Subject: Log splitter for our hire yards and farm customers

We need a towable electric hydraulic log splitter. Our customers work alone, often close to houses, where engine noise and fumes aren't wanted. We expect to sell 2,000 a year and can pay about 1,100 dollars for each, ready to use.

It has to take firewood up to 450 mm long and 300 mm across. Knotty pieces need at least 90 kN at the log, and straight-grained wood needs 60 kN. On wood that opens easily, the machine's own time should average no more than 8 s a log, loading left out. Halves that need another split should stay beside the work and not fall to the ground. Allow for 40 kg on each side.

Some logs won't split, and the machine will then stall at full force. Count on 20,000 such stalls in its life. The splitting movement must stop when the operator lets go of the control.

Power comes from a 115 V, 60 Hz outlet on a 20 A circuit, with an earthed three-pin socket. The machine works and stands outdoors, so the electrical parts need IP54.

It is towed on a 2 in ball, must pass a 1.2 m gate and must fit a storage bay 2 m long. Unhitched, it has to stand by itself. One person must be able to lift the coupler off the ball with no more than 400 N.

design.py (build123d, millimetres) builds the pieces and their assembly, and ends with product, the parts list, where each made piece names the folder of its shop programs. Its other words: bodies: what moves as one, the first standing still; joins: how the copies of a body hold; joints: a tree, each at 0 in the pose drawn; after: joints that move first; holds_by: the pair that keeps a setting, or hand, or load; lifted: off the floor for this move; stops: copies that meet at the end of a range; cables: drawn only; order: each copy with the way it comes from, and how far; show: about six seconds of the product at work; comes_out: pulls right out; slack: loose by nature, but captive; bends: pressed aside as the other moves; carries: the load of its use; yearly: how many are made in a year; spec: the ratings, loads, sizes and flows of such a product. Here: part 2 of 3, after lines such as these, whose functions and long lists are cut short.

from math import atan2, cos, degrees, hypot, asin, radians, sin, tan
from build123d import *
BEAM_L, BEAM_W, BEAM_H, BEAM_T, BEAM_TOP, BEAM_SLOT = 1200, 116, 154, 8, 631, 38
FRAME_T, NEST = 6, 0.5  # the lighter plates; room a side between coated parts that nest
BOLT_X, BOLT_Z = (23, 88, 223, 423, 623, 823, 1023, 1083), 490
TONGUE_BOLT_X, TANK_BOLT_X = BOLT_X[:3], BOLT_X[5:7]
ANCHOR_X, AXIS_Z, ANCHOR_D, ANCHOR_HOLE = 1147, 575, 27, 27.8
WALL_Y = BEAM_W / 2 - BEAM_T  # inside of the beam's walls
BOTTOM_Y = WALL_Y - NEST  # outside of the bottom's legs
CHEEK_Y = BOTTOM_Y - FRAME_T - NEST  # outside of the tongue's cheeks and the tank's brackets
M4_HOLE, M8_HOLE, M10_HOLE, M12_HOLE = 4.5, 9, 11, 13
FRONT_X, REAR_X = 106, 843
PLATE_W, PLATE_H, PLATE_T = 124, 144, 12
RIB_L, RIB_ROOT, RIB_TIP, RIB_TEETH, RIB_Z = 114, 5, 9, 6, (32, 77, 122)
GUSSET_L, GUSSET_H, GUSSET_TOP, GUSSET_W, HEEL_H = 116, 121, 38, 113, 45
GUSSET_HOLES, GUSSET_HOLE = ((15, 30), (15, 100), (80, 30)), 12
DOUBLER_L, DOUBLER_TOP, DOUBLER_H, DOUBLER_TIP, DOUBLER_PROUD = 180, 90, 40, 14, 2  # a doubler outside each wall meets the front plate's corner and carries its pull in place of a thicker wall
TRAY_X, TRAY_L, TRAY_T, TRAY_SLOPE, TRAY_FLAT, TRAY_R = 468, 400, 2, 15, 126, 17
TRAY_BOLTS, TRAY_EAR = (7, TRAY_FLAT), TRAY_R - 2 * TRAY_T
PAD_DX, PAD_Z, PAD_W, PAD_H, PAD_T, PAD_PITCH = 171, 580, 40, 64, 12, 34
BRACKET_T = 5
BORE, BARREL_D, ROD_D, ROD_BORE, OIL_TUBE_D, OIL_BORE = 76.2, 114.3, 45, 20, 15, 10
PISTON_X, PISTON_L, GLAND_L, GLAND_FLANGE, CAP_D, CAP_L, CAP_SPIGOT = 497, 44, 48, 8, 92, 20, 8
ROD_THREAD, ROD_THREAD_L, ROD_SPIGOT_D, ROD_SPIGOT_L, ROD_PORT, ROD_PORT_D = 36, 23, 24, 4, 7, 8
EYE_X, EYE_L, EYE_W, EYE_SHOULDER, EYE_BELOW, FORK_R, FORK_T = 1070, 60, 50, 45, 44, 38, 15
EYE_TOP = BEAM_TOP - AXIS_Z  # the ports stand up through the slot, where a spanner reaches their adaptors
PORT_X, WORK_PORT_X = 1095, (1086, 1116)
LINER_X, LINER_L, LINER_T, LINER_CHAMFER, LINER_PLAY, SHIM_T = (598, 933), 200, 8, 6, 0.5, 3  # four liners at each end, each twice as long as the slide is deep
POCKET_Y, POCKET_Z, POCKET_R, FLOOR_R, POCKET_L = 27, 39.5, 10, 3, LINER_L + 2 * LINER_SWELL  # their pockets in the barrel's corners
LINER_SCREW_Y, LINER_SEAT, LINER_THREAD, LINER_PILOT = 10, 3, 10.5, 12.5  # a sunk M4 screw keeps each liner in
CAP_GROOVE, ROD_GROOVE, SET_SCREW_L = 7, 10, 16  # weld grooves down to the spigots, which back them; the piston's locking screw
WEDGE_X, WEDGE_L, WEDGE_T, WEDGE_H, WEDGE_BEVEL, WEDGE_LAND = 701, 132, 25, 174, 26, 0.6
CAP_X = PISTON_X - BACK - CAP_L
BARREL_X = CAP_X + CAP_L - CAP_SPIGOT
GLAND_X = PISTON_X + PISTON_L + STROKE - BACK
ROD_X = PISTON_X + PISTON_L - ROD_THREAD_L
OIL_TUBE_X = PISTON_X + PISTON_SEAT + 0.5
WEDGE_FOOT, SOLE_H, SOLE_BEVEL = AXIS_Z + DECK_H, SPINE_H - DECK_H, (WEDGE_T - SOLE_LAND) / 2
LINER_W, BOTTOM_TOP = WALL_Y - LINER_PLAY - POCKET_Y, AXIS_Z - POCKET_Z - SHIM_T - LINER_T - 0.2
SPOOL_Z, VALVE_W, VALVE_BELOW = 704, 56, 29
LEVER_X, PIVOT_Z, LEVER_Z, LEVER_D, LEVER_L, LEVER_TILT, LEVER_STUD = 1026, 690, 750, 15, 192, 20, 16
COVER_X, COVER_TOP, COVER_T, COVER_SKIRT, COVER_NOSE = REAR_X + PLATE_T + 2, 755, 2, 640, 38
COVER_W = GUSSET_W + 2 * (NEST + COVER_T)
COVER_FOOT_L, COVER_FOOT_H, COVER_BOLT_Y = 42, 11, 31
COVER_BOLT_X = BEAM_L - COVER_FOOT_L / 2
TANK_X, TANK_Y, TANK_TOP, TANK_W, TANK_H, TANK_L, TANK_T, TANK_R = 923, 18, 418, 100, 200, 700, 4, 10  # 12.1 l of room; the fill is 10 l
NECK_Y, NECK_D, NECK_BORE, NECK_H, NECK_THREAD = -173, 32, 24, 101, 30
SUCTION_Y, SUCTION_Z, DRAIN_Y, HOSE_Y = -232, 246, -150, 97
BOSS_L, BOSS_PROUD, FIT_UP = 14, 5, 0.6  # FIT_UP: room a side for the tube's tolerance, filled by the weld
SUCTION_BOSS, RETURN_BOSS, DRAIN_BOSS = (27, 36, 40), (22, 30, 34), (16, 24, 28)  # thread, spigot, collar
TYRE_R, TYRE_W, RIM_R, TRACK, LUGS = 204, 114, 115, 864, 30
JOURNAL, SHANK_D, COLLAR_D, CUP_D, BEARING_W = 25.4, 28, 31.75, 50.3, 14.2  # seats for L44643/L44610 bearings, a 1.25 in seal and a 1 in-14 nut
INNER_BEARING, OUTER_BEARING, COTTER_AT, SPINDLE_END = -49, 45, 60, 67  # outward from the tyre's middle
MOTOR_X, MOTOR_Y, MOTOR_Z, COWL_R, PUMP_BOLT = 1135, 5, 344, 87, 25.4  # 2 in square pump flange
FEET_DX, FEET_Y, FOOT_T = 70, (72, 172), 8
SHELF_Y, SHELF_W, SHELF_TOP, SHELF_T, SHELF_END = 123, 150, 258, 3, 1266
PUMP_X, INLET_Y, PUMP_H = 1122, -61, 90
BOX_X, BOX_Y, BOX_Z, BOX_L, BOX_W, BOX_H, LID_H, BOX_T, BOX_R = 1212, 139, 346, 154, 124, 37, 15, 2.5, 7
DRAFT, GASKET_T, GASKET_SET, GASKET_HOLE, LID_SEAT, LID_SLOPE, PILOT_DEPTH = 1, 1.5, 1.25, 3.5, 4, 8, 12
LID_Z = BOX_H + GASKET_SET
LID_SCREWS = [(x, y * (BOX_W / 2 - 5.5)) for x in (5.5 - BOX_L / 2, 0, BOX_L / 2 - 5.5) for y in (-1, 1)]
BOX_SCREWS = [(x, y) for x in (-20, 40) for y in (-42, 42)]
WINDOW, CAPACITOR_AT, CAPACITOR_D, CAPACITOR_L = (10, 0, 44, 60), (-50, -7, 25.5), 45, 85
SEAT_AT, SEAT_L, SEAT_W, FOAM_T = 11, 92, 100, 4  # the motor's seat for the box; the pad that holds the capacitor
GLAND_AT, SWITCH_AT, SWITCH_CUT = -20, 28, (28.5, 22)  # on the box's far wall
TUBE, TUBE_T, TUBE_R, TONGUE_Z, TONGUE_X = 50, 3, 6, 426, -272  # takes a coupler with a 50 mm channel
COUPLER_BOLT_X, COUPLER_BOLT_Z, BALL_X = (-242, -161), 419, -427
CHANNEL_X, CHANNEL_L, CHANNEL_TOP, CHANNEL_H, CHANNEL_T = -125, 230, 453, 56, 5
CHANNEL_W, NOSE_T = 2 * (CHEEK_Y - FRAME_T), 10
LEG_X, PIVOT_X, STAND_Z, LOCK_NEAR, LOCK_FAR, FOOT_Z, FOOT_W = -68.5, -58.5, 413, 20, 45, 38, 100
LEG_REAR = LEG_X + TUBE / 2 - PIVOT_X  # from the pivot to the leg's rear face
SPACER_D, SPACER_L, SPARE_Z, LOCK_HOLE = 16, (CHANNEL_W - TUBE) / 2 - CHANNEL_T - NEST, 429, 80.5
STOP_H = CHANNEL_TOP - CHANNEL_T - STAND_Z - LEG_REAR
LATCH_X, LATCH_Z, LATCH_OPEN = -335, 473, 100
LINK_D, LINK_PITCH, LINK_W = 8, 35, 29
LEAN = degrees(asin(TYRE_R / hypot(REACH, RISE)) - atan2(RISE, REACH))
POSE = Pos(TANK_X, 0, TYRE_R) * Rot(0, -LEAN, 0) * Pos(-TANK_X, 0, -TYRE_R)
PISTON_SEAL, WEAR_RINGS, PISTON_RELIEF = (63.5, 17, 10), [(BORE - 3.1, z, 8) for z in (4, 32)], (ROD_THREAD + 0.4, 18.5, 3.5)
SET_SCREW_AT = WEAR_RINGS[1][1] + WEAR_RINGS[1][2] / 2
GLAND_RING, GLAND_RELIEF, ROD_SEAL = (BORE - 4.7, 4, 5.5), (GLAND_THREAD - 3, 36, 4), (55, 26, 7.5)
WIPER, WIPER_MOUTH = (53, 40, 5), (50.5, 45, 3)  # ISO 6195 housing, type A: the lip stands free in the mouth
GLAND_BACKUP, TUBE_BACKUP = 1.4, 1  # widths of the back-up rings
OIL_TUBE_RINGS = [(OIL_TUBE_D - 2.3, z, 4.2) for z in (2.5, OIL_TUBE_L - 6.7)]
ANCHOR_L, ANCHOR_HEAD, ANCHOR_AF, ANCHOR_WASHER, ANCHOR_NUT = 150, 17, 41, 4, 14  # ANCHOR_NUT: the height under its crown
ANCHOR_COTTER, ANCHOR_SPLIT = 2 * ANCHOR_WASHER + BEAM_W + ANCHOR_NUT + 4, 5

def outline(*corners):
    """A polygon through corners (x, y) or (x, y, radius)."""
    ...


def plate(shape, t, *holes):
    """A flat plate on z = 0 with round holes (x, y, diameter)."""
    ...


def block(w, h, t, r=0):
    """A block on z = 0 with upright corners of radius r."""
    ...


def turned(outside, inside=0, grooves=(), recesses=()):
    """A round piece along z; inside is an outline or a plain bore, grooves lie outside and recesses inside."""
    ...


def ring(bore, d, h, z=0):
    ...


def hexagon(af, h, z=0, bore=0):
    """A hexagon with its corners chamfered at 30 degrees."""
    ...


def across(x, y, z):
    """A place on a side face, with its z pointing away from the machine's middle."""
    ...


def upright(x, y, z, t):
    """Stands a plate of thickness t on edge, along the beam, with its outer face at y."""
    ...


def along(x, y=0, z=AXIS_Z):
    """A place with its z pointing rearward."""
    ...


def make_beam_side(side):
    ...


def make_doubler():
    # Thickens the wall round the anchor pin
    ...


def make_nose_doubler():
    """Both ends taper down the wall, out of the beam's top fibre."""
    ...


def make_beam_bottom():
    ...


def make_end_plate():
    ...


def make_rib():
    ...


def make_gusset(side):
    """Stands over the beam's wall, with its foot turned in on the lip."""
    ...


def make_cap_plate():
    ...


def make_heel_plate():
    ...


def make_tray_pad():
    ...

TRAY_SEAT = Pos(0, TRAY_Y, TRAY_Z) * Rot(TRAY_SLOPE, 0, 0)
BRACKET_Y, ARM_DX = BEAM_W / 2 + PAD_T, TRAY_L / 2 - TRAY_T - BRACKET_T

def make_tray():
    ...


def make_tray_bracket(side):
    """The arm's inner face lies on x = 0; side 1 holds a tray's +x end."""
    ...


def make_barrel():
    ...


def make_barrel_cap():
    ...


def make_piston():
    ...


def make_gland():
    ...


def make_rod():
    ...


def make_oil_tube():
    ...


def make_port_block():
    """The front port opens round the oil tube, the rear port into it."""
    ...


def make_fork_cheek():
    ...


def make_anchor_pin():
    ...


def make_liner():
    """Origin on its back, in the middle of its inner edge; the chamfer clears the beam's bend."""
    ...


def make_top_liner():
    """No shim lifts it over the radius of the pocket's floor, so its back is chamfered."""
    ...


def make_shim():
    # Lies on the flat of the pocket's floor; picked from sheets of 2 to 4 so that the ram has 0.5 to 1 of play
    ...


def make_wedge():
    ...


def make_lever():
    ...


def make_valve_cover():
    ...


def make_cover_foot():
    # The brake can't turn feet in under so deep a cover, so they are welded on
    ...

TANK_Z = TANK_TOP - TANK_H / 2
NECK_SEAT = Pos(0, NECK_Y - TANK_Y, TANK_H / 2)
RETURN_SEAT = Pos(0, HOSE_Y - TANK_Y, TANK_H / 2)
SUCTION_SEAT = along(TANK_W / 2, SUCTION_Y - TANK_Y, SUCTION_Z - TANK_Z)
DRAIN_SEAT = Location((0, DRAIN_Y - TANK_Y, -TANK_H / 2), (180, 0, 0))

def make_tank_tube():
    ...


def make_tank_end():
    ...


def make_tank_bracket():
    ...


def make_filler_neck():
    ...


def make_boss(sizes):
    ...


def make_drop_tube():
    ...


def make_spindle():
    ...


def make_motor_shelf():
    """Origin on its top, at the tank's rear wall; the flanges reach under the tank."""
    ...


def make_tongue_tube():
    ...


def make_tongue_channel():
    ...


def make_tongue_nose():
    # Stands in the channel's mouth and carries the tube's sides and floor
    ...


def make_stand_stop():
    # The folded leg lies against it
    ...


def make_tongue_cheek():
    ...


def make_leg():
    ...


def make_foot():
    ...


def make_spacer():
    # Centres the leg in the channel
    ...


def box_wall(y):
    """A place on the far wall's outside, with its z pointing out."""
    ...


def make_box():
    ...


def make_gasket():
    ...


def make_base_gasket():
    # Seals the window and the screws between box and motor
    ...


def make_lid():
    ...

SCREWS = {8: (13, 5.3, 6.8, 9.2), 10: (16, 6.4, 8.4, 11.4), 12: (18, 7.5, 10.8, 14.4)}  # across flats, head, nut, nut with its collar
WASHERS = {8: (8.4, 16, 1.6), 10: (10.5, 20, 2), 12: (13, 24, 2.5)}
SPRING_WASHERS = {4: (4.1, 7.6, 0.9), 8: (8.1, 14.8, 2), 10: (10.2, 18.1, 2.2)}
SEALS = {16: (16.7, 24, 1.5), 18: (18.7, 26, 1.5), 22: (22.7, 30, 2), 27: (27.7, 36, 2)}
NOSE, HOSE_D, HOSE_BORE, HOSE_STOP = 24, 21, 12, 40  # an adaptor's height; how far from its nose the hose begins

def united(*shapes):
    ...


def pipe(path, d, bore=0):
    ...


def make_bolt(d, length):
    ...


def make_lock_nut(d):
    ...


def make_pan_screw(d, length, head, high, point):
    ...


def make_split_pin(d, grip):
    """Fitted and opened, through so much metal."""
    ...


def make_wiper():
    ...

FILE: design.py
def make_backup_ring(root, bore, width):
    """Split, so that it winds into its groove."""
    with BuildPart() as part:
        add(ring(root, bore, width, -width / 2))
        Box(bore, 0.2, width, align=(Align.MIN, Align.CENTER, Align.CENTER), mode=Mode.SUBTRACT)
    return part.part

def make_u_cup(bore, d, h, lip):
    """Each lip stands so far into what it seals."""
    return turned([(d - 0.4, 0), (d + 2 * lip, 0.8 * h), (d - 1, h), ((d + bore) / 2, 0.55 * h)], [(bore + 0.4, 0), (bore - 2 * lip, 0.8 * h), (bore + 1, h)])


def make_wear_ring():
    with BuildPart() as part:
        add(ring(WEAR_RINGS[0][0], BORE - 0.1, 7.8))
        Box(BORE, 2, 20, align=(Align.MIN, Align.CENTER, Align.CENTER), mode=Mode.SUBTRACT)
    return part.part


def make_adaptor(d, af, height, bore):
    return united(ring(bore, d, height + 12 + SEALS[d][2], -12 - SEALS[d][2]), hexagon(af, height / 2 - 2, bore=bore))


def make_swivel_adaptor():
    return united(ring(OIL_BORE, 18, 13.5, -13.5), hexagon(24, 8, bore=OIL_BORE), ring(OIL_BORE, 15, 13, 8), hexagon(22, 16, 15, 18), ring(14, 20, 5, 16))


def swivel_nut():
    return united(hexagon(27, 17, -11, 22), ring(HOSE_BORE, 23, 11))


def ferrule(z):
    return turned([(25, z), (25, z + 30)], [(HOSE_BORE, z), (HOSE_BORE, z + 4), (HOSE_D, z + 4), (HOSE_D, z + 30)])


def make_hose_end():
    return united(swivel_nut(), ring(HOSE_BORE, 17, 15, 11), hexagon(22, 10, 26, HOSE_BORE), ferrule(HOSE_STOP - 4))


def make_hose_elbow():
    reach = HOSE_Y - VALVE_W / 2 - SEALS[22][2] - NOSE
    bend = FilletPolyline((0, 0, 11), (0, 0, reach), (HOSE_STOP - 4, 0, reach), radius=20)
    return united(swivel_nut(), pipe(bend, 16, HOSE_BORE), along(0, 0, reach) * ferrule(HOSE_STOP - 4))


def make_hose(x, z, slant, radius):
    """From the valve's elbow, slanting down, then round to the adaptor whose nose is at x, z."""
    knee = (x, 0, SPOOL_Z - (x - PORT_X) / tan(radians(slant)))
    start = (PORT_X + HOSE_STOP * sin(radians(slant)), 0, SPOOL_Z - HOSE_STOP * cos(radians(slant)))
    return pipe(FilletPolyline(start, knee, (x, 0, z + HOSE_STOP), radius=radius), HOSE_D, HOSE_BORE)


def make_suction_hose():
    corners = [(SUCTION_X + 13, SUCTION_Y, SUCTION_Z), (PUMP_X, SUCTION_Y, SUCTION_Z), (PUMP_X, INLET_Y, SUCTION_Z), (PUMP_X, INLET_Y, MOTOR_Z - PUMP_H / 2 - 2)]
    return pipe(FilletPolyline(*corners, radius=(64, 28)), 30, 20)


def make_hose_clamp():
    return united(ring(30, 31.6, 12, -6), across(20, 9, 0) * united(ring(0, 9, 18, -18), hexagon(7, 5)))


def make_strainer():
    with BuildPart() as part:
        add([turned([(20, -69), (20, -14), (27, -14), (27, 0), (20, 0), (20, 38), (18, 40)], 16), hexagon(32, 10, bore=16), ring(0, 20, 2, -71)])
        with Locations([across(0, 0, z) for z in range(-62, -20, 10)]):  # windows under the gauze
            Hole(3.5)
    return part.part


def make_dipstick():
    with BuildPart() as part:
        add(turned([(38, -11), (38, -7), (42, -7), (42, 8), (40, 9)], [(NECK_THREAD, -11), (NECK_THREAD, 0), (0, 0), (0, 9)]))
        with PolarLocations(22.5, 16):
            Cylinder(2.6, 20, mode=Mode.SUBTRACT)
        add(turned([(4.4, -186), (4.4, 0)], grooves=[(3.6, -165, 1), (3.6, -135, 1)]))  # low and high marks
        with Locations((7, 0, 1)):  # breather
            Cylinder(1.5, 6, mode=Mode.SUBTRACT)
            Cylinder(1.5, 16, rotation=(0, 90, 0), align=(Align.MAX, Align.CENTER, Align.MIN), mode=Mode.SUBTRACT)
    return part.part


def make_valve():
    pivot = across(LEVER_X - PORT_X, 0, PIVOT_Z - SPOOL_Z)
    with BuildPart() as part:
        Box(88, 44, 50)
        fillet(part.edges(), 6)
        add(across(0, 0, 0) * ring(0, 40, VALVE_W, -VALVE_W / 2))
        add(along(44, 0, 0) * united(Rot(0, 0, -45) * block(54, 12, 5, 5), block(28, 34, 42, 10), ring(0, 22, 44)))  # spring cap
        add([along(49, 14.8 * k, -14.8 * k) * ring(0, 8, 36) for k in (-1, 1)])
        add(Pos(20, 8, 25) * hexagon(19, 10))  # relief cartridge
        with Locations((-66, 0, -10)):
            Box(48, 28, 36)
        with BuildSketch(pivot):  # the lever's pocket stops it both ways
            Circle(10.2)
            for tilt in (-LEVER_TILT, 0, LEVER_TILT):
                with Locations(Rot(0, 0, tilt) * Pos(0, 20)):
                    Rectangle(16, 40)
        extrude(amount=8.2, both=True, mode=Mode.SUBTRACT)
        add(pivot * ring(0, 8, 32, -16))
        add([Pos(x - PORT_X, 0, -VALVE_BELOW) * ring(0, 29, 24) for x in WORK_PORT_X])
        with Locations([(x - PORT_X, 0, -VALVE_BELOW) for x in WORK_PORT_X]):
            Hole(9, 14)
        with Locations([across(0, k * VALVE_W / 2, 0) for k in (-1, 1)]):
            Hole(11, 14)
            Hole(HOSE_BORE / 2, VALVE_W)  # the open centre
    return part.part


def make_valve_stub():
    with BuildPart() as part:
        add([ring(0, 16, LEVER_Z - PIVOT_Z), across(0, 0, 0) * ring(0, 20, 16.2, -8.1)])
        with Locations(across(0, 0, 0)):
            Hole(4.05)
        with Locations((0, 0, LEVER_Z - PIVOT_Z)):
            Hole(5, LEVER_STUD + 3)
    return part.part


def make_knob():
    with BuildPart() as part:
        add(turned([(17, 0), (32, 25)]))
        with Locations((0, 0, 31)):
            Sphere(17.2)
        Hole(5, LEVER_STUD + 2)
    return part.part


def make_pump():
    """Origin on its shaft, at the flange's face."""
    x, h = PUMP_X - MOTOR_X, PUMP_H / 2
    inlet, outlet = (x, INLET_Y - MOTOR_Y, -h), (x, -HOSE_Y - MOTOR_Y, h)
    passage = FilletPolyline((*inlet[:2], -h - 24), (*inlet[:2], 0), (*outlet[:2], 0), outlet, radius=12)
    with BuildPart() as part:
        with BuildSketch(Plane((x, -45, 0), x_dir=(1, 0, 0), z_dir=(0, -1, 0))):
            quarter = [(19, h), (19, h - 10), (35, 20, 4)]
            half = quarter + [(u, -v, *r) for u, v, *r in quarter[::-1]]
            add(outline(*half, *[(-u, -v, *r) for u, v, *r in half]))
        extrude(amount=77)
        add(across(0, 0, 0) * united(block(68, 68, 8, 9), block(30, 62, 46, 6), ring(0, 48, 46), ring(0, 45, 4, -4)))
        with Locations([across(u, 0, v) for u, v in PUMP_BOLTS]):
            Hole(M8_HOLE / 2, 8)
        add([Pos(x, y, h) * hexagon(af, 10) for y, af in ((-72, 22), (-52, 12))])  # unloading and check valve
        add(Pos(inlet) * turned([(18, -24), (20, -22), (20, 0)]))
        add(pipe(passage, 14), mode=Mode.SUBTRACT)
        with Locations(outlet):
            Hole(11, 14)
        with Locations(across(0, 4, 0)):
            Hole(6.4, 30)
    return part.part


def make_pump_shaft():
    return united(turned([(12.7, -25.9), (12.7, 7)]), Pos(0, 0, 7) * block(12, 4.8, 8))


def make_motor_shaft():
    with BuildPart() as part:
        add(ring(0, 20, 52.9, 7))
        Box(20, 5, 31, mode=Mode.SUBTRACT)  # takes the pump's tang
    return part.part

def make_motor():
    """Origin on the axis at the pump's seat; x, y lie as the machine's x, z and z points to the pump."""
    feet, back = SHELF_TOP - MOTOR_Z, BOX_X - GASKET_SET - MOTOR_X
    with BuildPart() as part:
        with BuildSketch(Plane.XY.offset(-44)):
            for count, turn in ((11, 0), (11, 90)):  # fins
                with Locations(Rot(0, 0, turn)), GridLocations(10, 0, count, 1):
                    Rectangle(2.5, 2 * COWL_R)
            Circle(COWL_R - 2, mode=Mode.INTERSECT)
            with Locations((56, -COWL_R)):
                Rectangle(40, 2 * COWL_R, align=Align.MIN, mode=Mode.SUBTRACT)
        extrude(amount=-156)
        add(turned([(146, -200), (146, -40), (152, -40), (152, -27), (146, -21), (132, -19), (128, -15), (54, -15), (54, -1)]))
        add([Pos(u, v, -15) * ring(0, 14, 15) for u, v in PUMP_BOLTS])
        with BuildSketch(Plane.XY.offset(-29)), PolarLocations(76, 4, 45):  # ears of the end shield
            SlotOverall(26, 15)
            with Locations((4, 0)):
                Circle(2.5, mode=Mode.SUBTRACT)
        extrude(amount=-16)
        with BuildSketch(Plane.XY.offset(MOTOR_Y - BOX_Y - SEAT_AT + SEAT_L / 2)):  # seat of the box
            with Locations((back, BOX_Z - MOTOR_Z)):
                Rectangle(34, SEAT_W, align=(Align.MAX, Align.CENTER))
        extrude(amount=-SEAT_L)
        with BuildSketch(Plane.XY.offset(-47)):
            for k in (-1, 1):
                add(outline((k * 88, feet), (k * 88, feet + FOOT_T), (k * 59, feet + FOOT_T), (k * 56, -44), (k * 48, -50), (k * 52, feet)))
        extrude(amount=-138, dir=(0, 0, 1))
        with BuildSketch(Plane.XZ.offset(-feet)):  # slots for the bolts
            with Locations([(k * (FEET_DX + 15), MOTOR_Y - y) for k in (-1, 1) for y in FEET_Y]):
                SlotCenterToCenter(30, M8_HOLE)
        extrude(amount=-FOOT_T, mode=Mode.SUBTRACT)
        with Locations(PUMP_BOLTS):
            Hole(4, 17)
        Hole(22.55, 5)
        Hole(10.05, 60)
        with Locations([MOTOR.inverse() * SEAT * Pos(p) for p in (*BOX_SCREWS, EARTH_AT)]):
            Hole(2, 12)
    return part.part


def make_cowl():
    with BuildPart() as part:
        add(turned([(2 * COWL_R, -268), (2 * COWL_R, -193)]))
        fillet(part.edges().sort_by(Axis.Z)[0], 16)
        add(turned([(2 * COWL_R - 36, -266), (2 * COWL_R - 4, -250), (2 * COWL_R - 4, -193)]), mode=Mode.SUBTRACT)
        with Locations((0, 0, -268)), GridLocations(12, 0, 9, 1):  # air inlet
            Box(6, 90, 6, mode=Mode.SUBTRACT)
        with Locations((BOX_X - MOTOR_X - 1, 0, -193)):
            Box(20, BOX_W + 8, 40, align=(Align.MIN, Align.CENTER, Align.CENTER), mode=Mode.SUBTRACT)
        add([Rot(0, 0, a) * along(COWL_R - 0.5, 0, -199) * turned([(9, 0), (9, 1.3), (8, 1.3), (8, 3), (5, 4.4)]) for a in (60, 180, 300)])
    return part.part


def make_terminal_board():
    return united(block(22, 54, 10), *[Pos(0, y, 10) * united(hexagon(7, 4), ring(0, 4, 10)) for y in TERMINALS])


def make_ring_terminal():
    return united(plate(SlotOverall(16, 9.5, rotation=90).moved(Pos(0, 3.25)), 1, (0, 0, 4.3)), across(0, 8, 3) * ring(3.6, 5.6, 12))


def make_capacitor():
    return united(ring(0, CAPACITOR_D, CAPACITOR_L, -CAPACITOR_L / 2), *[Pos(x, 0, CAPACITOR_L / 2) * block(0.8, 6.3, 9) for x in (-7, 7)])


def make_switch():
    w, h = SWITCH_CUT
    with BuildPart() as part:
        add([block(25, 31, 2.2, 1.5), Pos(0, 0, -17) * block(h - 0.2, w - 0.2, 17)])
        with BuildSketch(Plane.YZ):  # barbs
            add(outline((-w / 2 - 0.5, -BOX_T), (w / 2 + 0.5, -BOX_T), (w / 2 - 0.5, -8), (0.5 - w / 2, -8)))
        extrude(amount=4, both=True)
        add([Pos(x, y, -26) * block(6.3, 0.8, 9) for x, y in SWITCH_TABS])
        add(Pos(0, 0, -2) * block(18.4, 26, 5), mode=Mode.SUBTRACT)
    return part.part


def make_rocker():
    rise = 12 * tan(radians(ROCKER_TILT))
    return Rot(ROCKER_TILT, 0, 0) * along(-9, 0, 0) * plate(outline((0, 0), (12, rise), (11, 8), (0, 6), (-11, 8), (-12, rise)), 18)


def make_cable_gland():
    body = turned([(20, -10), (20, 0), (22, 0), (22, 22), (15, 27)], CORD_D + 1)
    return united(body, hexagon(25, 6, bore=20), hexagon(24, 9, 11, 20)) - ring(0, 16, 10, 11)


def make_cord():
    lead = FilletPolyline((0, 0, -14), (0, 0, 168), (0, -23, 151), (0, -23, 202), radius=6.5)
    blades = [Pos(x, 4, 36) * block(*size, 16) for x, size in ((-6.35, (1.5, 6.3)), (6.35, (6.3, 1.5)))]  # NEMA 5-20P
    plug = united(Pos(0, 0, 10) * block(28, 30, 26, 6), turned([(13, 0), (24, 10)]), *blades, Pos(0, -8, 36) * ring(0, 4.8, 20))
    return united(pipe(lead, CORD_D), Pos(0, -23, 198) * plug)


def both_sides(*half):
    """A wheel's section from its outer half, as corners (radius, z) that begin at the hub."""
    return outline(*half, *[(r, -z, *rest) for r, z, *rest in half[::-1] if z])


def make_tyre():
    w, bead = TYRE_W / 2, RIM_R - 3
    with BuildPart() as crown:
        with BuildSketch(Plane.XZ):
            add(both_sides((186, w - 2), (TYRE_R - 4, w - 3, 8), (TYRE_R, 20)))
        revolve(axis=Axis.Z)
    lugs = []
    for k in (-1, 1):
        for z, step in ((10, 0), (29, 0.5), (48, 0)):
            arrow = outline(*[(k * u, v + k * z) for u, v in ((-13, -7.5), (8, -7.5), (13, 0), (8, 7.5), (-13, 7.5), (-9, 0))])
            lugs.append(Rot(0, 0, (step + (k > 0) / 2) * 360 / LUGS) * (along(180, 0, 0) * plate(arrow, 30) & crown.part))
    with BuildPart() as part:
        with BuildSketch(Plane.XZ):
            add(both_sides((bead, w - 3), (RIM_R, w - 3), (RIM_R + 1, w), (171, w), (171, w - 1.5), (TYRE_R - 9, w - 5, 12), (TYRE_R - 5, 20)))
            add(both_sides((bead, w - 11), (TYRE_R - 20, w - 9, 20)), mode=Mode.SUBTRACT)
        revolve(axis=Axis.Z)
        with PolarLocations(0, LUGS):
            add(lugs)
    return part.part


def make_rim():
    w, inner, outer = TYRE_W / 2, INNER_BEARING + BEARING_W, OUTER_BEARING - BEARING_W
    with BuildPart() as part:
        with BuildSketch(Plane.XZ):
            add(both_sides((28, 12), (33, 12), (33, 8), (48, 8), (51, 3), (72, 3), (RIM_R - 6, w - 3), (RIM_R - 5, w), (RIM_R, w), (RIM_R, w - 3), (RIM_R - 3, w - 3), (RIM_R - 3, w - 11),
                           (104, w - 13), (75, 0)))
        revolve(axis=Axis.Z)
        add(turned([(58, -w), (58, HUB_END)], [(CUP_D, -w), (CUP_D, inner), (43, inner), (43, outer), (CUP_D, outer), (CUP_D, HUB_END)]))
        add(Rot(0, 0, -17) * Location((86, 0, 21), (0, -40, 0)) * turned([(10, 0), (8, 12), (8, 24)]))  # air valve
    return part.part


def make_bearing_cup():
    return turned([(CUP_D, 0), (CUP_D, 10.7)], [(41, 0), (46, 10.7)])


def make_bearing_cone():
    return turned([(41.1, 0.3), (45.95, 10.7), (40, 12), (37, BEARING_W)], JOURNAL)


def make_castle_nut(bore, af, high, crown, slot):
    with BuildPart() as part:
        add([hexagon(af, high, bore=bore), ring(bore, crown, 8, high)])
        with Locations((0, 0, high + 8)), PolarLocations(0, 3):
            Box(slot, 40, 15, mode=Mode.SUBTRACT)
    return part.part


def make_dust_cap():
    return turned([(CUP_D, -6), (CUP_D, 0), (55, 0), (55, 3), (52, 3), (52, 18), (44, 23), (34, 23), (32, 21.5), (0, 21.5)], [(48.5, -6), (48.5, 17), (42, 20), (0, 20)])


def make_coupler():
    """Origin under the dome, which takes a 2 in ball."""
    w, top, low, step, end, pivot = TUBE / 2 + 3, TUBE / 2 + 3, -28, 122, 299, LATCH_X - BALL_X
    arch = lambda h, r: outline((-w, low), (w, low), (w, h, r), (-w, h, r))
    with BuildPart() as part:
        for x, h, r in ((12, 22, 20), (step, top, 6)):
            with BuildSketch(Plane.YZ.offset(x)):
                add(arch(h, r))
        loft()
        add(along(step, 0, 0) * plate(arch(top, 6), end - step))
        with BuildSketch(Plane.XZ):
            add(outline((0, low), (33, low), (33, 30, 32.5), (0, 30)))
        revolve(axis=Axis.Z)
        with BuildSketch(Plane.XY.offset(low)):
            Circle(40)
            add(outline((0, -35), (step, -38), (end, -38), (end, 38), (step, 38), (0, 35)))
        extrude(amount=5)
        add(Pos(pivot + 24, 0, 22) * block(90, 30, LATCH_Z - TONGUE_Z - 16 - 22))  # the latch's seat, its catch and the draw bolt's eye
        add(Location((pivot + 66, 0, top + 1), (0, 45, 0)) * block(3, 22, 34))
        add(across(pivot, 0, LATCH_Z - TONGUE_Z) * united(Pos(0, -8, -4) * block(16, 32, 8, 7), ring(0, 6, 20, -10)))
        add([turned([(51.4, low), (51.4, -2)]), Pos(0, 0, -2) * Sphere(25.7, mode=Mode.PRIVATE)], mode=Mode.SUBTRACT)
        for x, h in ((22, 8), (step, TUBE / 2)):
            add(along(x, 0, 0) * plate(outline((-TUBE / 2, low), (TUBE / 2, low), (TUBE / 2, h, 3), (-TUBE / 2, h, 3)), end), mode=Mode.SUBTRACT)
        for x in COUPLER_BOLT_X:
            with Locations(across(x - BALL_X, 0, COUPLER_BOLT_Z - TONGUE_Z), (x - BALL_X, 0, top)):
                Hole(M12_HOLE / 2, w)
    return part.part


def make_latch():
    lean = LATCH_OPEN - 90
    with BuildPart() as part:
        with BuildSketch():
            add(outline((0, -16), (22, -16), (42, 27, 25), (100, 36), (122, 41), (122, 52), (*tuple((Rot(0, 0, -lean) * Pos(-16, 48)).position)[:2], 3),
                        tuple((Rot(0, 0, -lean) * Pos(-16, 0)).position)[:2]))
            Circle(16)
        extrude(amount=7, both=True)
        add(Pos(112, 46.5, -11) * block(20, 11, 22))  # thumb grip
        add(Pos(0, 0, -3) * plate(outline((28, 14), (52, -15), (62, -15), (76, 18, 10), (103, 16, 2), (84, 35), (42, 31)), 6))  # trigger
        add([Pos(x, y, -9) * ring(0, d, 18) for x, y, d in ((8, 35, 11), (38, 34, 6))])
        Box(36, 36, 8.4, mode=Mode.SUBTRACT)
        Hole(3.05)
    return part.part


def make_chain(side):
    link = pipe(SlotOverall(LINK_PITCH + LINK_D, LINK_W - LINK_D, rotation=90).wire(), LINK_D).rotate(Axis.X, 90)
    at, links = Pos(0, 0, 6), []
    for i, swing in enumerate([0] * 9 + [20, 55, 90, 90, 90]):
        at = Location(at.position, (side * swing, 0, 0))
        links.append(at * Location((0, 0, -LINK_PITCH / 2), (0, 0, 90 * (i % 2))) * link)
        at = at * Pos(0, 0, 0.02 - LINK_PITCH)
    hook = FilletPolyline(*[(x, side * y) for x, y in ((8.2, 26), (8.2, -4.2), (-8.4, -4.2), (-8.4, 135), (-38.6, 135), (-38.6, 55))], radius=(8.2, 8.2, 15, 15))
    return Part([s.solid() for s in (*links, Pos(at.position) * pipe(hook, LINK_D))])


def make_lock_pin():
    with BuildPart() as part:
        add(turned([(8, -85), (10, -84), (10, 0), (14, 0), (14, 3), (12, 4)]))
        with Locations(across(0, 0, -LOCK_HOLE)):
            Hole(1.6)
    return part.part


def make_clip():
    with BuildLine() as wire:
        Line((0, -22), (0, 34))
        loop = TangentArc((0, 34), (-17, 25), tangent=(0, 1))
        Spline((-17, 25), (-3.8, 9), (-6.6, 0), (-3.8, -9), (-8, -20), tangents=(loop % 1, (-0.6, -1)))
    return pipe(wire.wire(), 3)


PUMP_BOLTS = [(u, v) for u in (-PUMP_BOLT, PUMP_BOLT) for v in (-PUMP_BOLT, PUMP_BOLT)]
MOTOR, BOX = Location((MOTOR_X, MOTOR_Y, MOTOR_Z), (90, 0, 0)), along(BOX_X, BOX_Y, BOX_Z)
SEAT = BOX * Pos(0, 0, -GASKET_SET)
TERMINALS, EARTH_AT, SWITCH_TABS, ROCKER_TILT, CORD_D, HUB_END = (-17, 0, 17), (23, -20), [(x, y) for y in (-5, 5) for x in (-5.5, 5.5)], 8, 11, 54
SUCTION_X = TANK_X + TANK_W / 2 + BOSS_PROUD
PRESSURE_HOSE = (PUMP_X, MOTOR_Z + PUMP_H / 2 + 2 + NOSE, 13, 300)  # foot x and z, slant, bend radius
RETURN_HOSE = (TANK_X, TANK_TOP + BOSS_PROUD + 2 + NOSE, -55, 130)


# Places
SIDES = (-1, 1)
ENDS = [Pos(FRONT_X, 0, BEAM_TOP), Location((REAR_X, 0, BEAM_TOP), (0, 0, 180))]  # x points at the log
TRAYS = [Location((TRAY_X, 0, 0), (0, 0, 180)), Pos(TRAY_X, 0, 0)]  # y points outward
WHEELS = [Location((TANK_X, TANK_Y + k * TRACK / 2, TYRE_R), (-90 * k, 0, 0)) for k in SIDES]
POCKETS = [Location((x, 0, AXIS_Z), turn) * Pos(0, POCKET_Y, POCKET_Z) for turn in ((0, 0, 0), (0, 0, 180), (180, 0, 0), (0, 180, 0)) for x in LINER_X]  # the upper four first
LINER_TAPS = [along(BARREL_X).inverse() * place * Pos(0, LINER_SCREW_Y) for place in POCKETS]  # in the barrel
LINERS = POCKETS[:4] + [place * Pos(0, 0, SHIM_T) for place in POCKETS[4:]]
TUBE_GROOVES = [along(OIL_TUBE_X + z + w / 2) for _, z, w in OIL_TUBE_RINGS]
TANK, FLIP, TO_LEFT = Pos(TANK_X, TANK_Y, TANK_Z), Rot(180, 0, 0), Rot(90, 0, 0)
ANCHOR = across(ANCHOR_X, -BEAM_W / 2 - ANCHOR_WASHER, AXIS_Z)
LOCK_PIN = across(PIVOT_X - LOCK_NEAR, -CHANNEL_W / 2, STAND_Z)
PROUD = Pos(0, 0, BOSS_PROUD)
VALVE_PORTS = [across(PORT_X, k * VALVE_W / 2, SPOOL_Z) for k in SIDES]
HOSE_PORTS = VALVE_PORTS + [Pos(PUMP_X, -HOSE_Y, MOTOR_Z + PUMP_H / 2), TANK * RETURN_SEAT * PROUD]
BLOCK_PORTS = [Pos(x, 0, AXIS_Z + EYE_TOP) for x in WORK_PORT_X]
WORK_PORTS = [Pos(x, 0, SPOOL_Z - VALVE_BELOW) * FLIP for x in WORK_PORT_X]
SWITCH, CABLE_GLAND = BOX * box_wall(SWITCH_AT), BOX * box_wall(GLAND_AT)
BOARD = SEAT * Pos(WINDOW[0] - 9, 0, 0)
CAPACITOR = BOX * Location(CAPACITOR_AT, (-90, 0, 0))
CHAINS = [Location((POSE * Pos(COUPLER_BOLT_X[0], 15 * k, COUPLER_BOLT_Z)).position) for k in SIDES]


def bolted(seats, d, grip):
    """Places of the bolts, the washers under heads and nuts, and the nuts."""
    backs = [s * Pos(0, 0, -grip) * FLIP for s in seats]
    lift = Pos(0, 0, WASHERS[d][2])
    return [s * lift for s in seats], seats + backs, [b * lift for b in backs]


BEAM_SEATS = [across(x, k * BEAM_W / 2, BOLT_Z) for k in SIDES for x in BOLT_X]
BEAM_NUTS = [across(x, k * (CHEEK_Y - FRAME_T if x in TONGUE_BOLT_X + TANK_BOLT_X else BOTTOM_Y - FRAME_T), BOLT_Z) * FLIP for k in SIDES for x in BOLT_X]
PAD_SEATS = [t * across(k * PAD_DX, BRACKET_Y + BRACKET_T, PAD_Z + v * PAD_PITCH / 2) for t in TRAYS for k in SIDES for v in SIDES]
PUMP_SEATS = [MOTOR * Pos(u, v, 8) for u, v in PUMP_BOLTS]
BOX_SEATS = [BOX * Pos(x, y, BOX_T) for x, y in BOX_SCREWS] + [SEAT * Pos(*EARTH_AT, 1)]
TAIL_SEATS = [Pos(COVER_BOLT_X, k * COVER_BOLT_Y, BEAM_TOP + COVER_T) for k in SIDES]
TRAY_JOINT = bolted([t * TRAY_SEAT * Location((k * j * TRAY_L / 2, y, -TRAY_R), (0, 90 * k * j, 0)) for k in SIDES for t, j in zip(TRAYS, SIDES) for y in TRAY_BOLTS], 10, BRACKET_T + TRAY_T)
COVER_JOINT = bolted([across(REAR_X + PLATE_T + x, -COVER_W / 2, BEAM_TOP + z) for x, z in GUSSET_HOLES[:2]], 10, COVER_W)
MOTOR_JOINT = bolted([Pos(MOTOR_X + k * FEET_DX, y, SHELF_TOP + FOOT_T) for k in SIDES for y in FEET_Y], 8, FOOT_T + SHELF_T)
COUPLER_JOINT = bolted([across(x, TUBE / 2 + 3, COUPLER_BOLT_Z) for x in COUPLER_BOLT_X], 12, TUBE + 6)
PIVOT_JOINT = bolted([across(PIVOT_X, -CHANNEL_W / 2, STAND_Z)], 10, CHANNEL_W)


def copies(piece, places):
    return [place * piece for place in places]


def lifted(places, z):
    return [place * Pos(0, 0, z) for place in places]


if __name__ == "__main__":
    washer = {d: ring(*sizes) for d, sizes in WASHERS.items()}
    seal = {d: ring(*sizes) for d, sizes in SEALS.items()}
    nut = {d: make_lock_nut(d) for d in SCREWS}
    m4_screw = make_pan_screw(4, 12, 8, 3.1, (3.1, 0.5))
    bearings = [w * place for w in WHEELS for place in (Pos(0, 0, INNER_BEARING + BEARING_W) * FLIP, Pos(0, 0, OUTER_BEARING - BEARING_W))]
    assembly = Compound(children=[
        Pos(0, 0, BEAM_TOP) * make_beam_side(-1),  # Left beam side
        Pos(0, 0, BEAM_TOP) * make_beam_side(1),  # Right beam side
        *copies(make_doubler(), [upright(ANCHOR_X, k * WALL_Y, AXIS_Z, BEAM_T) for k in SIDES]),  # Doubler
        *copies(make_nose_doubler(), [upright(FRONT_X, k * (BEAM_W / 2 + BEAM_T), BEAM_TOP + DOUBLER_PROUD, BEAM_T) for k in SIDES]),  # Nose doubler
        *copies(make_end_plate(), [e * along(-PLATE_T, 0, PLATE_H / 2) for e in ENDS]),  # End plate
        *copies(make_rib(), [e * Pos(0, 0, z - FRAME_T / 2) for e in ENDS for z in RIB_Z]),  # Toothed rib
        *copies(make_gusset(-1), [e * Pos(-PLATE_T, 0, 0) for e in ENDS]),  # Left gusset
        *copies(make_gusset(1), [e * Pos(-PLATE_T, 0, 0) for e in ENDS]),  # Right gusset
        *copies(make_cap_plate(), [e * Pos(-PLATE_T, 0, GUSSET_H) for e in ENDS]),  # Cap plate
        *copies(make_heel_plate(), [e * along(-PLATE_T - GUSSET_L - BEAM_T, 0, HEEL_H / 2) for e in ENDS]),  # Heel plate
        *copies(make_tray_pad(), [t * across(k * PAD_DX, BEAM_W / 2, PAD_Z) for t in TRAYS for k in SIDES]),  # Tray pad

        Pos(0, 0, BOTTOM_TOP) * make_beam_bottom(),  # Beam bottom
        *copies(make_bolt(12, 40), lifted(BEAM_SEATS, WASHERS[12][2])),  # Beam bolt
        *copies(washer[12], BEAM_SEATS),  # Beam washer
        *copies(nut[12], BEAM_NUTS),  # Beam nut
        along(BARREL_X) * make_barrel(),  # Barrel
        along(CAP_X) * make_barrel_cap(),  # Barrel cap
        *copies(make_top_liner(), LINERS[:4]),  # Top liner
        *copies(make_liner(), LINERS[4:]),  # Liner
        *copies(make_shim(), POCKETS[4:]),  # Shim
        *copies(m4_screw, [place * Pos(0, LINER_SCREW_Y, LINER_SEAT) for place in LINERS]),  # Liner screw
        Pos(WEDGE_X, 0, WEDGE_FOOT) * TO_LEFT * make_wedge(),  # Wedge
        along(GLAND_X) * make_gland(),  # Gland
        along(GLAND_X + GLAND_RING[1] + (GLAND_RING[2] - GLAND_BACKUP) / 2) * Torus(37, 1.5),  # Gland O-ring
        along(GLAND_X + GLAND_RING[1] + GLAND_RING[2] - GLAND_BACKUP / 2) * make_backup_ring(GLAND_RING[0], BORE, GLAND_BACKUP),  # Gland back-up ring
        along(GLAND_X + ROD_SEAL[1] + ROD_SEAL[2]) * FLIP * make_u_cup(ROD_D, ROD_SEAL[0], 7, 0.5),  # Rod seal
        along(GLAND_X + WIPER[1]) * make_wiper(),  # Wiper
        along(PISTON_X) * make_piston(),  # Piston
        along(PISTON_X + PISTON_SEAL[1] + 0.5) * ring(PISTON_SEAL[0] - 0.8, BORE + 0.8, PISTON_SEAL[2] - 1),  # Piston seal
        along(PISTON_X) * across(0, ROD_THREAD / 2 + SET_SCREW_L, SET_SCREW_AT) * turned([(4.8, -SET_SCREW_L), (6, 0.6 - SET_SCREW_L), (6, 0)]),  # Piston set screw
        *copies(make_wear_ring(), [along(PISTON_X + z + 0.1) for _, z, _ in WEAR_RINGS]),  # Wear ring
        along(ROD_X) * make_rod(),  # Piston rod
        along(OIL_TUBE_X) * make_oil_tube(),  # Oil tube
        *copies(Torus(7, 0.75), TUBE_GROOVES),  # Tube O-ring
        *copies(make_backup_ring(OIL_TUBE_RINGS[0][0], OIL_TUBE_D, TUBE_BACKUP), [g * Pos(0, 0, k * (OIL_TUBE_RINGS[0][2] - TUBE_BACKUP) / 2) for g in TUBE_GROOVES for k in SIDES]),  # Tube back-up ring
        Pos(EYE_X, 0, AXIS_Z) * make_port_block(),  # Port block
        *copies(make_fork_cheek(), [upright(ANCHOR_X, k * (EYE_W / 2 + FORK_T), AXIS_Z, FORK_T) for k in SIDES]),  # Fork cheek
        ANCHOR * make_anchor_pin(),  # Anchor pin
        *copies(ring(28, 50, ANCHOR_WASHER), [across(ANCHOR_X, k * BEAM_W / 2, AXIS_Z) for k in SIDES]),  # Anchor washer
        across(ANCHOR_X, BEAM_W / 2 + ANCHOR_WASHER, AXIS_Z) * make_castle_nut(ANCHOR_D, ANCHOR_AF, ANCHOR_NUT, 38, 5.5),  # Anchor nut
        ANCHOR * Pos(0, 0, -ANCHOR_COTTER) * Rot(-90, 0, 0) * make_split_pin(ANCHOR_SPLIT, 37),  # Anchor split pin
        *copies(seal[18], BLOCK_PORTS + WORK_PORTS),  # Work port seal
        *copies(make_adaptor(18, 24, 20, OIL_BORE), lifted(BLOCK_PORTS, 1.5)),  # Block adaptor
        *copies(make_swivel_adaptor(), lifted(WORK_PORTS, 1.5)),  # Swivel adaptor
        Pos(PORT_X, 0, SPOOL_Z) * make_valve(),  # Valve
        Pos(LEVER_X, 0, PIVOT_Z) * make_valve_stub(),  # Valve stub
        Pos(LEVER_X, 0, LEVER_Z) * make_lever(),  # Control lever
        Pos(LEVER_X, 0, LEVER_Z + LEVER_L) * make_knob(),  # Knob
        Pos(0, 0, BEAM_TOP) * make_valve_cover(),  # Valve cover
        *copies(make_cover_foot(), [Location((COVER_BOLT_X, 0, BEAM_TOP), (0, 0, turn)) for turn in (180, 0)]),  # Cover foot
        *copies(make_bolt(10, 140), COVER_JOINT[0]),  # Cover bolt
        *copies(washer[10], COVER_JOINT[1]),  # Cover washer
        *copies(nut[10], COVER_JOINT[2]),  # Cover nut
        *copies(make_bolt(8, 25), lifted(TAIL_SEATS, WASHERS[8][2])),  # Tail bolt
        *copies(washer[8], TAIL_SEATS),  # Tail washer
        *copies(nut[8], [s * Pos(0, 0, -COVER_T - BEAM_T) * FLIP for s in TAIL_SEATS]),  # Tail nut
        *copies(make_tray_bracket(-1), [t * Pos(-ARM_DX, 0, 0) for t in TRAYS]),  # Left tray bracket
        *copies(make_tray_bracket(1), [t * Pos(ARM_DX, 0, 0) for t in TRAYS]),  # Right tray bracket
        *copies(make_bolt(10, 20), lifted(PAD_SEATS, WASHERS[10][2] + SPRING_WASHERS[10][2])),  # Pad bolt
        *copies(ring(*SPRING_WASHERS[10]), lifted(PAD_SEATS, WASHERS[10][2])),  # Pad spring washer
        *copies(washer[10], PAD_SEATS),  # Pad washer
        *copies(make_tray(), [t * TRAY_SEAT for t in TRAYS]),  # Log tray
        *copies(make_bolt(10, 25), TRAY_JOINT[0]),  # Tray bolt
        *copies(washer[10], TRAY_JOINT[1]),  # Tray washer
        *copies(nut[10], TRAY_JOINT[2]),  # Tray nut
        TANK * make_tank_tube(),  # Tank tube
        *copies(make_tank_end(), [TANK * across(0, k * (TANK_L / 2 - TANK_T - 3), -FIT_UP) for k in SIDES]),  # Tank end
        *copies(make_tank_bracket(), [upright(TANK_X, k * CHEEK_Y, TANK_TOP, FRAME_T) for k in SIDES]),  # Tank bracket
        TANK * NECK_SEAT * make_filler_neck(),  # Filler neck
        TANK * RETURN_SEAT * make_boss(RETURN_BOSS),  # Return boss
        TANK * RETURN_SEAT * Location((0, 0, BOSS_PROUD - BOSS_L), (180, 0, -90)) * make_drop_tube(),  # Drop tube
        TANK * SUCTION_SEAT * make_boss(SUCTION_BOSS),  # Suction boss
        TANK * DRAIN_SEAT * make_boss(DRAIN_BOSS),  # Drain boss
        *copies(make_spindle(), WHEELS),  # Spindle
        Pos(TANK_X + TANK_W / 2, SHELF_Y, SHELF_TOP) * make_motor_shelf(),  # Motor shelf
        TANK * NECK_SEAT * Pos(0, 0, NECK_H) * make_dipstick(),  # Dipstick
        TANK * DRAIN_SEAT * PROUD * seal[16],  # Drain seal
        TANK * DRAIN_SEAT * PROUD * Pos(0, 0, 1.5) * united(turned([(16, -12), (16, 0), (21, 0), (21, 3)]), hexagon(17, 6, 3)),  # Drain plug
        TANK * SUCTION_SEAT * PROUD * seal[27],  # Strainer seal
        TANK * SUCTION_SEAT * PROUD * Pos(0, 0, 2) * make_strainer(),  # Strainer
        *copies(make_tyre(), WHEELS),  # Tyre
        *copies(make_rim(), WHEELS),  # Rim
        *copies(make_bearing_cup(), bearings),  # Bearing cup
        *copies(make_bearing_cone(), bearings),  # Bearing cone
        *copies(make_u_cup(COLLAR_D, CUP_D, 6.35, 0.4), lifted(WHEELS, -TYRE_W / 2)),  # Grease seal
        *copies(ring(25.8, 40, 3), lifted(WHEELS, OUTER_BEARING)),  # Spindle washer
        *copies(make_castle_nut(JOURNAL, 38.1, 9, 33, 4.2), lifted(WHEELS, OUTER_BEARING + 3)),  # Castle nut
        *copies(make_split_pin(4, 33), [Pos((w * Pos(0, 0, COTTER_AT)).position) for w in WHEELS]),  # Wheel split pin
        *copies(make_dust_cap(), lifted(WHEELS, HUB_END)),  # Dust cap
        MOTOR * make_motor(),  # Motor
        MOTOR * make_cowl(),  # Motor cowl
        MOTOR * FLIP * make_motor_shaft(),  # Motor shaft
        BOARD * make_terminal_board(),  # Motor terminal board
        *copies(make_bolt(8, 25), MOTOR_JOINT[0]),  # Motor bolt
        *copies(washer[8], MOTOR_JOINT[1]),  # Motor washer
        *copies(nut[8], MOTOR_JOINT[2]),  # Motor nut
        Pos(MOTOR_X, MOTOR_Y, MOTOR_Z) * make_pump(),  # Pump
        MOTOR * FLIP * make_pump_shaft(),  # Pump shaft
        *copies(make_bolt(8, 25), lifted(PUMP_SEATS, WASHERS[8][2] + SPRING_WASHERS[8][2])),  # Pump bolt
        *copies(ring(*SPRING_WASHERS[8]), lifted(PUMP_SEATS, WASHERS[8][2])),  # Pump spring washer
        *copies(washer[8], PUMP_SEATS),  # Pump washer
        *copies(seal[22], HOSE_PORTS),  # Hose port seal
        *copies(make_adaptor(22, 27, NOSE, HOSE_BORE), lifted(HOSE_PORTS, 2)),  # Hose adaptor
        *copies(make_hose_elbow(), [p * Location((0, 0, 2 + NOSE), (0, 0, turn)) for p, turn in zip(VALVE_PORTS, (PRESSURE_HOSE[2] - 90, 90 - RETURN_HOSE[2]))]),  # Hose elbow
        *copies(make_hose_end(), lifted(HOSE_PORTS[2:], 2 + NOSE)),  # Hose end
        Pos(0, -HOSE_Y, 0) * make_hose(*PRESSURE_HOSE),  # Pressure hose
        Pos(0, HOSE_Y, 0) * make_hose(*RETURN_HOSE),  # Return hose
        make_suction_hose(),  # Suction hose
        *copies(make_hose_clamp(), [along(SUCTION_X + 24, SUCTION_Y, SUCTION_Z) * Rot(0, 0, 130), Location((PUMP_X, INLET_Y, MOTOR_Z - PUMP_H / 2 - 12), (0, 0, 180))]),  # Hose clamp
        SEAT * Pos(0, 0, (GASKET_SET - GASKET_T) / 2) * make_base_gasket(),  # Base gasket
        BOX * make_box(),  # Electric box
        SEAT * Pos(EARTH_AT) * make_ring_terminal(),  # Earth terminal
        *copies(ring(*SPRING_WASHERS[4]), BOX_SEATS),  # Box spring washer
        *copies(m4_screw, lifted(BOX_SEATS[:4], SPRING_WASHERS[4][2])),  # Box screw
        BOX_SEATS[4] * Pos(0, 0, SPRING_WASHERS[4][2]) * m4_screw,  # Earth screw
        CAPACITOR * make_capacitor(),  # Capacitor
        SWITCH * make_switch(),  # Switch
        SWITCH * Pos(0, 0, -2) * make_rocker(),  # Switch rocker
        CABLE_GLAND * Rot(0, 0, 30) * make_cable_gland(),  # Cable gland
        CABLE_GLAND * ring(CORD_D - 1, 16, 10, 11),  # Cable gland seal
        CABLE_GLAND * Rot(0, 0, 30) * hexagon(26, 6, -BOX_T - 6, 20),  # Gland locknut
        CABLE_GLAND * make_cord(),  # Power cord
        BOX * Pos(0, 0, BOX_H + (GASKET_SET - GASKET_T) / 2) * make_gasket(),  # Box gasket
        BOX * make_lid(),  # Box lid
        BOX * Pos(*CAPACITOR_AT[:2], LID_Z + LID_H - BOX_T - FOAM_T) * block(20, 70, FOAM_T),  # Capacitor pad
        *copies(make_pan_screw(3.5, 16, 6.6, 2.9, (0.7, 2.8)), [BOX * Pos(x, y, LID_Z + LID_SEAT) for x, y in LID_SCREWS]),  # Lid screw
        Pos(CHANNEL_X, 0, CHANNEL_TOP) * make_tongue_channel(),  # Tongue channel
        along(CHANNEL_X, 0, CHANNEL_TOP - CHANNEL_T) * make_tongue_nose(),  # Tongue nose
        Pos(TONGUE_X, 0, TONGUE_Z) * make_tongue_tube(),  # Tongue tube
        along(CHANNEL_X + CHANNEL_L - 3 * CHANNEL_T, 0, STAND_Z + LEG_REAR + STOP_H / 2) * make_stand_stop(),  # Stand stop
        *copies(make_tongue_cheek(), [upright(0, k * CHEEK_Y, 0, FRAME_T) for k in SIDES]),  # Tongue cheek
        Pos(LEG_X, 0, FOOT_Z + FRAME_T) * make_leg(),  # Stand leg

        Pos(LEG_X, 0, FOOT_Z) * make_foot(),  # Stand foot
        *copies(make_spacer(), [across(PIVOT_X, k * (CHANNEL_W / 2 - CHANNEL_T - SPACER_L), STAND_Z) for k in SIDES]),  # Stand spacer
        *copies(make_bolt(10, 100), PIVOT_JOINT[0]),  # Pivot bolt
        *copies(washer[10], PIVOT_JOINT[1]),  # Pivot washer
        *copies(nut[10], PIVOT_JOINT[2]),  # Pivot nut
        LOCK_PIN * make_lock_pin(),  # Lock pin
        LOCK_PIN * Pos(0, 0, -LOCK_HOLE) * make_clip(),  # Spring clip
        Pos(BALL_X, 0, TONGUE_Z) * make_coupler(),  # Coupler
        across(LATCH_X, 0, LATCH_Z) * make_latch(),  # Coupler latch
        *copies(make_bolt(12, 80), COUPLER_JOINT[0]),  # Coupler bolt
        *copies(washer[12], COUPLER_JOINT[1]),  # Coupler washer
        *copies(nut[12], COUPLER_JOINT[2]),  # Coupler nut
        POSE.inverse() * CHAINS[0] * make_chain(-1),  # Left safety chain
        POSE.inverse() * CHAINS[1] * make_chain(1),  # Right safety chain
    ])
    assembly.location = POSE


def at(place, *local):
    """A point on the leaning machine."""
    return tuple((POSE * (place if isinstance(place, Location) else Pos(place)) * Pos(*local or (0, 0, 0))).position)


def way(x, y, z):
    return tuple(Vector(x, y, z).rotate(Axis.Y, -LEAN))


def n(name, *numbers):
    return [f"{name}-{i}" for i in numbers or (1,)]


def upto(name, last, first=1):
    return n(name, *range(first, last + 1))


def made(material, finish, *names, **more):
    return {name: {"folder": name.lower().replace(" ", "_"), "material": material, "finish": finish, **more} for name in names}


def standard(size, *names):
    return {name: {"bought": size, "finish": "black rubber" if size.startswith("ORING") else "zinc steel"} for name in names}


def unit(sold_as, material="mild steel", finish="zinc steel", *threads, **more):
    return {"bought": sold_as, "material": material, "finish": finish, **({"threads": list(threads)} if threads else {}), **more}


def thread(male, d, pitch, start, end):
    start, end = ([0, 0, p] if isinstance(p, (int, float)) else list(p) for p in (start, end))
    return {"male": male, "d": d, "pitch": pitch, "from": start, "to": end}


def tapped(name, material, finish, *threads):
    return made(material, finish, name, threads=list(threads))


def joined(how, first, others):
    return [[f"{first}-1" if first[-1].isalpha() else first, other, how] for other in others]


def put(names, *moves, **more):
    """One step: each move is a direction and a length, from the piece's place outward."""
    path = [list(Vector(way(*d)) * length) for d, length in zip(moves[::2], moves[1::2])]
    how = {"from": way(*moves[0]), "travel": moves[1]} if len(path) == 1 else {"path": path} if path else {}
    return {"put": n(names) if isinstance(names, str) and names[0] != "@" else [names] if isinstance(names, str) else names, **how, **more}


def pairs(name, count, *moves):
    """The left half of the copies by the moves given, the right half by their mirror image."""
    mirrored = [(m[0], -m[1], m[2]) if isinstance(m, tuple) else m for m in moves]
    return [put(upto(name, count // 2), *moves), put(upto(name, count, count // 2 + 1), *mirrored)]


def group(name, *steps):
    return {"group": name, "steps": list(steps)}


def wire(colour, start, *points):
    """A core in the box, through places whose z is the way it runs."""
    return {"d": 3, "finish": colour + " plastic", "through": [["frame", at(p), tuple(Vector(at(p, 0, 0, 1)) - Vector(at(p)))] for p in (start, *points)]}


UP, DOWN, FORE, AFT, LEFT, RIGHT = (0, 0, 1), (0, 0, -1), (-1, 0, 0), (1, 0, 0), (0, -1, 0), (0, 1, 0)
S235, S355, PAINT, GREY, NBR = "mild steel S235", "structural steel S355", "light grey paint", "grey paint", "rubber NBR"
VALVE = "log splitter control valve, 4/3 open centre, spring centred, relief set to 262 bar, 40 l/min"
PUMP = "two-stage gear pump 4.2/1.0 cm3, 17.7 l/min at 3400 rpm, 275 bar"
MOTOR_UNIT = "single-phase capacitor-run motor 115 V 60 Hz 16.5 A 1800 W, 3400 rpm, IP54, fan cooled, with thermal overload cut-out"
WHEEL, BEARING = "trailer wheel with tubeless tyre 4.80-8, DOT, 265 kg", "taper roller bearing L44643/L44610, 25.4 x 50.3 x 14.2"
COUPLER, ROCKER = "class I ball coupler for a 2 in ball, 50 mm channel", "sealed rocker switch 31 x 25, 2-pole, 20 A 125 V, with overload trip"
CABLE_GLAND_UNIT, HOSE = "strain relief gland M20 for 7 to 13 mm cord, IP68", "compact hydraulic hose 1/2 in, two steel braids, 275 bar"
LEFT_WHEEL, RIGHT_WHEEL = ([*n("Tyre", i), *n("Rim", i), *n("Bearing cup", 2 * i - 1, 2 * i), *n("Grease seal", i), *n("Dust cap", i)] for i in (1, 2))
CORD_END = [CABLE_GLAND * Pos(x, y, -14) * FLIP for x, y in ((-2, 2), (2, 2), (0, -2.5))]
TABS = [SWITCH * Pos(x, y, -26) for x, y in SWITCH_TABS]
STUDS = [BOARD * Pos(0, y, 20) * FLIP for y in TERMINALS]
TAGS = [CAPACITOR * Pos(x, 0, CAPACITOR_L / 2 + 9) for x in (-7, 7)]
KEEPER = [("frame", 0, -11, 0, (0, -1, -1)), ("frame", 20, -44, -34, AFT), ("frame", 72, -12, -9, (1, 1, 1))]
BAR, FORCE = 262, 119000

product = {
    "name": "Towable electric hydraulic log splitter",
    "yearly": 2000,
    "pieces": {
        # Beam sides, bottom and gussets bend to a radius of one thickness: their true grade is cold-forming S355MC (EN 10149-2)
        **made(S355, PAINT, "Left beam side", "Right beam side", "Beam bottom", "Doubler", "End plate", "Toothed rib", "Left gusset", "Right gusset", "Cap plate", "Heel plate",
               "Barrel cap", "Fork cheek", "Tongue nose", "Nose doubler"),
        **made(S235, PAINT, "Left tray bracket", "Right tray bracket", "Tank tube", "Tank end", "Tank bracket", "Motor shelf", "Tongue channel", "Tongue tube", "Stand stop",
               "Tongue cheek", "Stand leg", "Stand foot"),
        **made("steel DC01", PAINT, "Valve cover", "Cover foot"), **made("steel DC01", GREY, "Log tray"), **made("wear steel 450 HB", GREY, "Wedge"),
        **made("free-cutting steel 11SMnPb30", "zinc steel", "Stand spacer"), **made(S355, "steel", "Oil tube"), **made(S235, "steel", "Drop tube"),
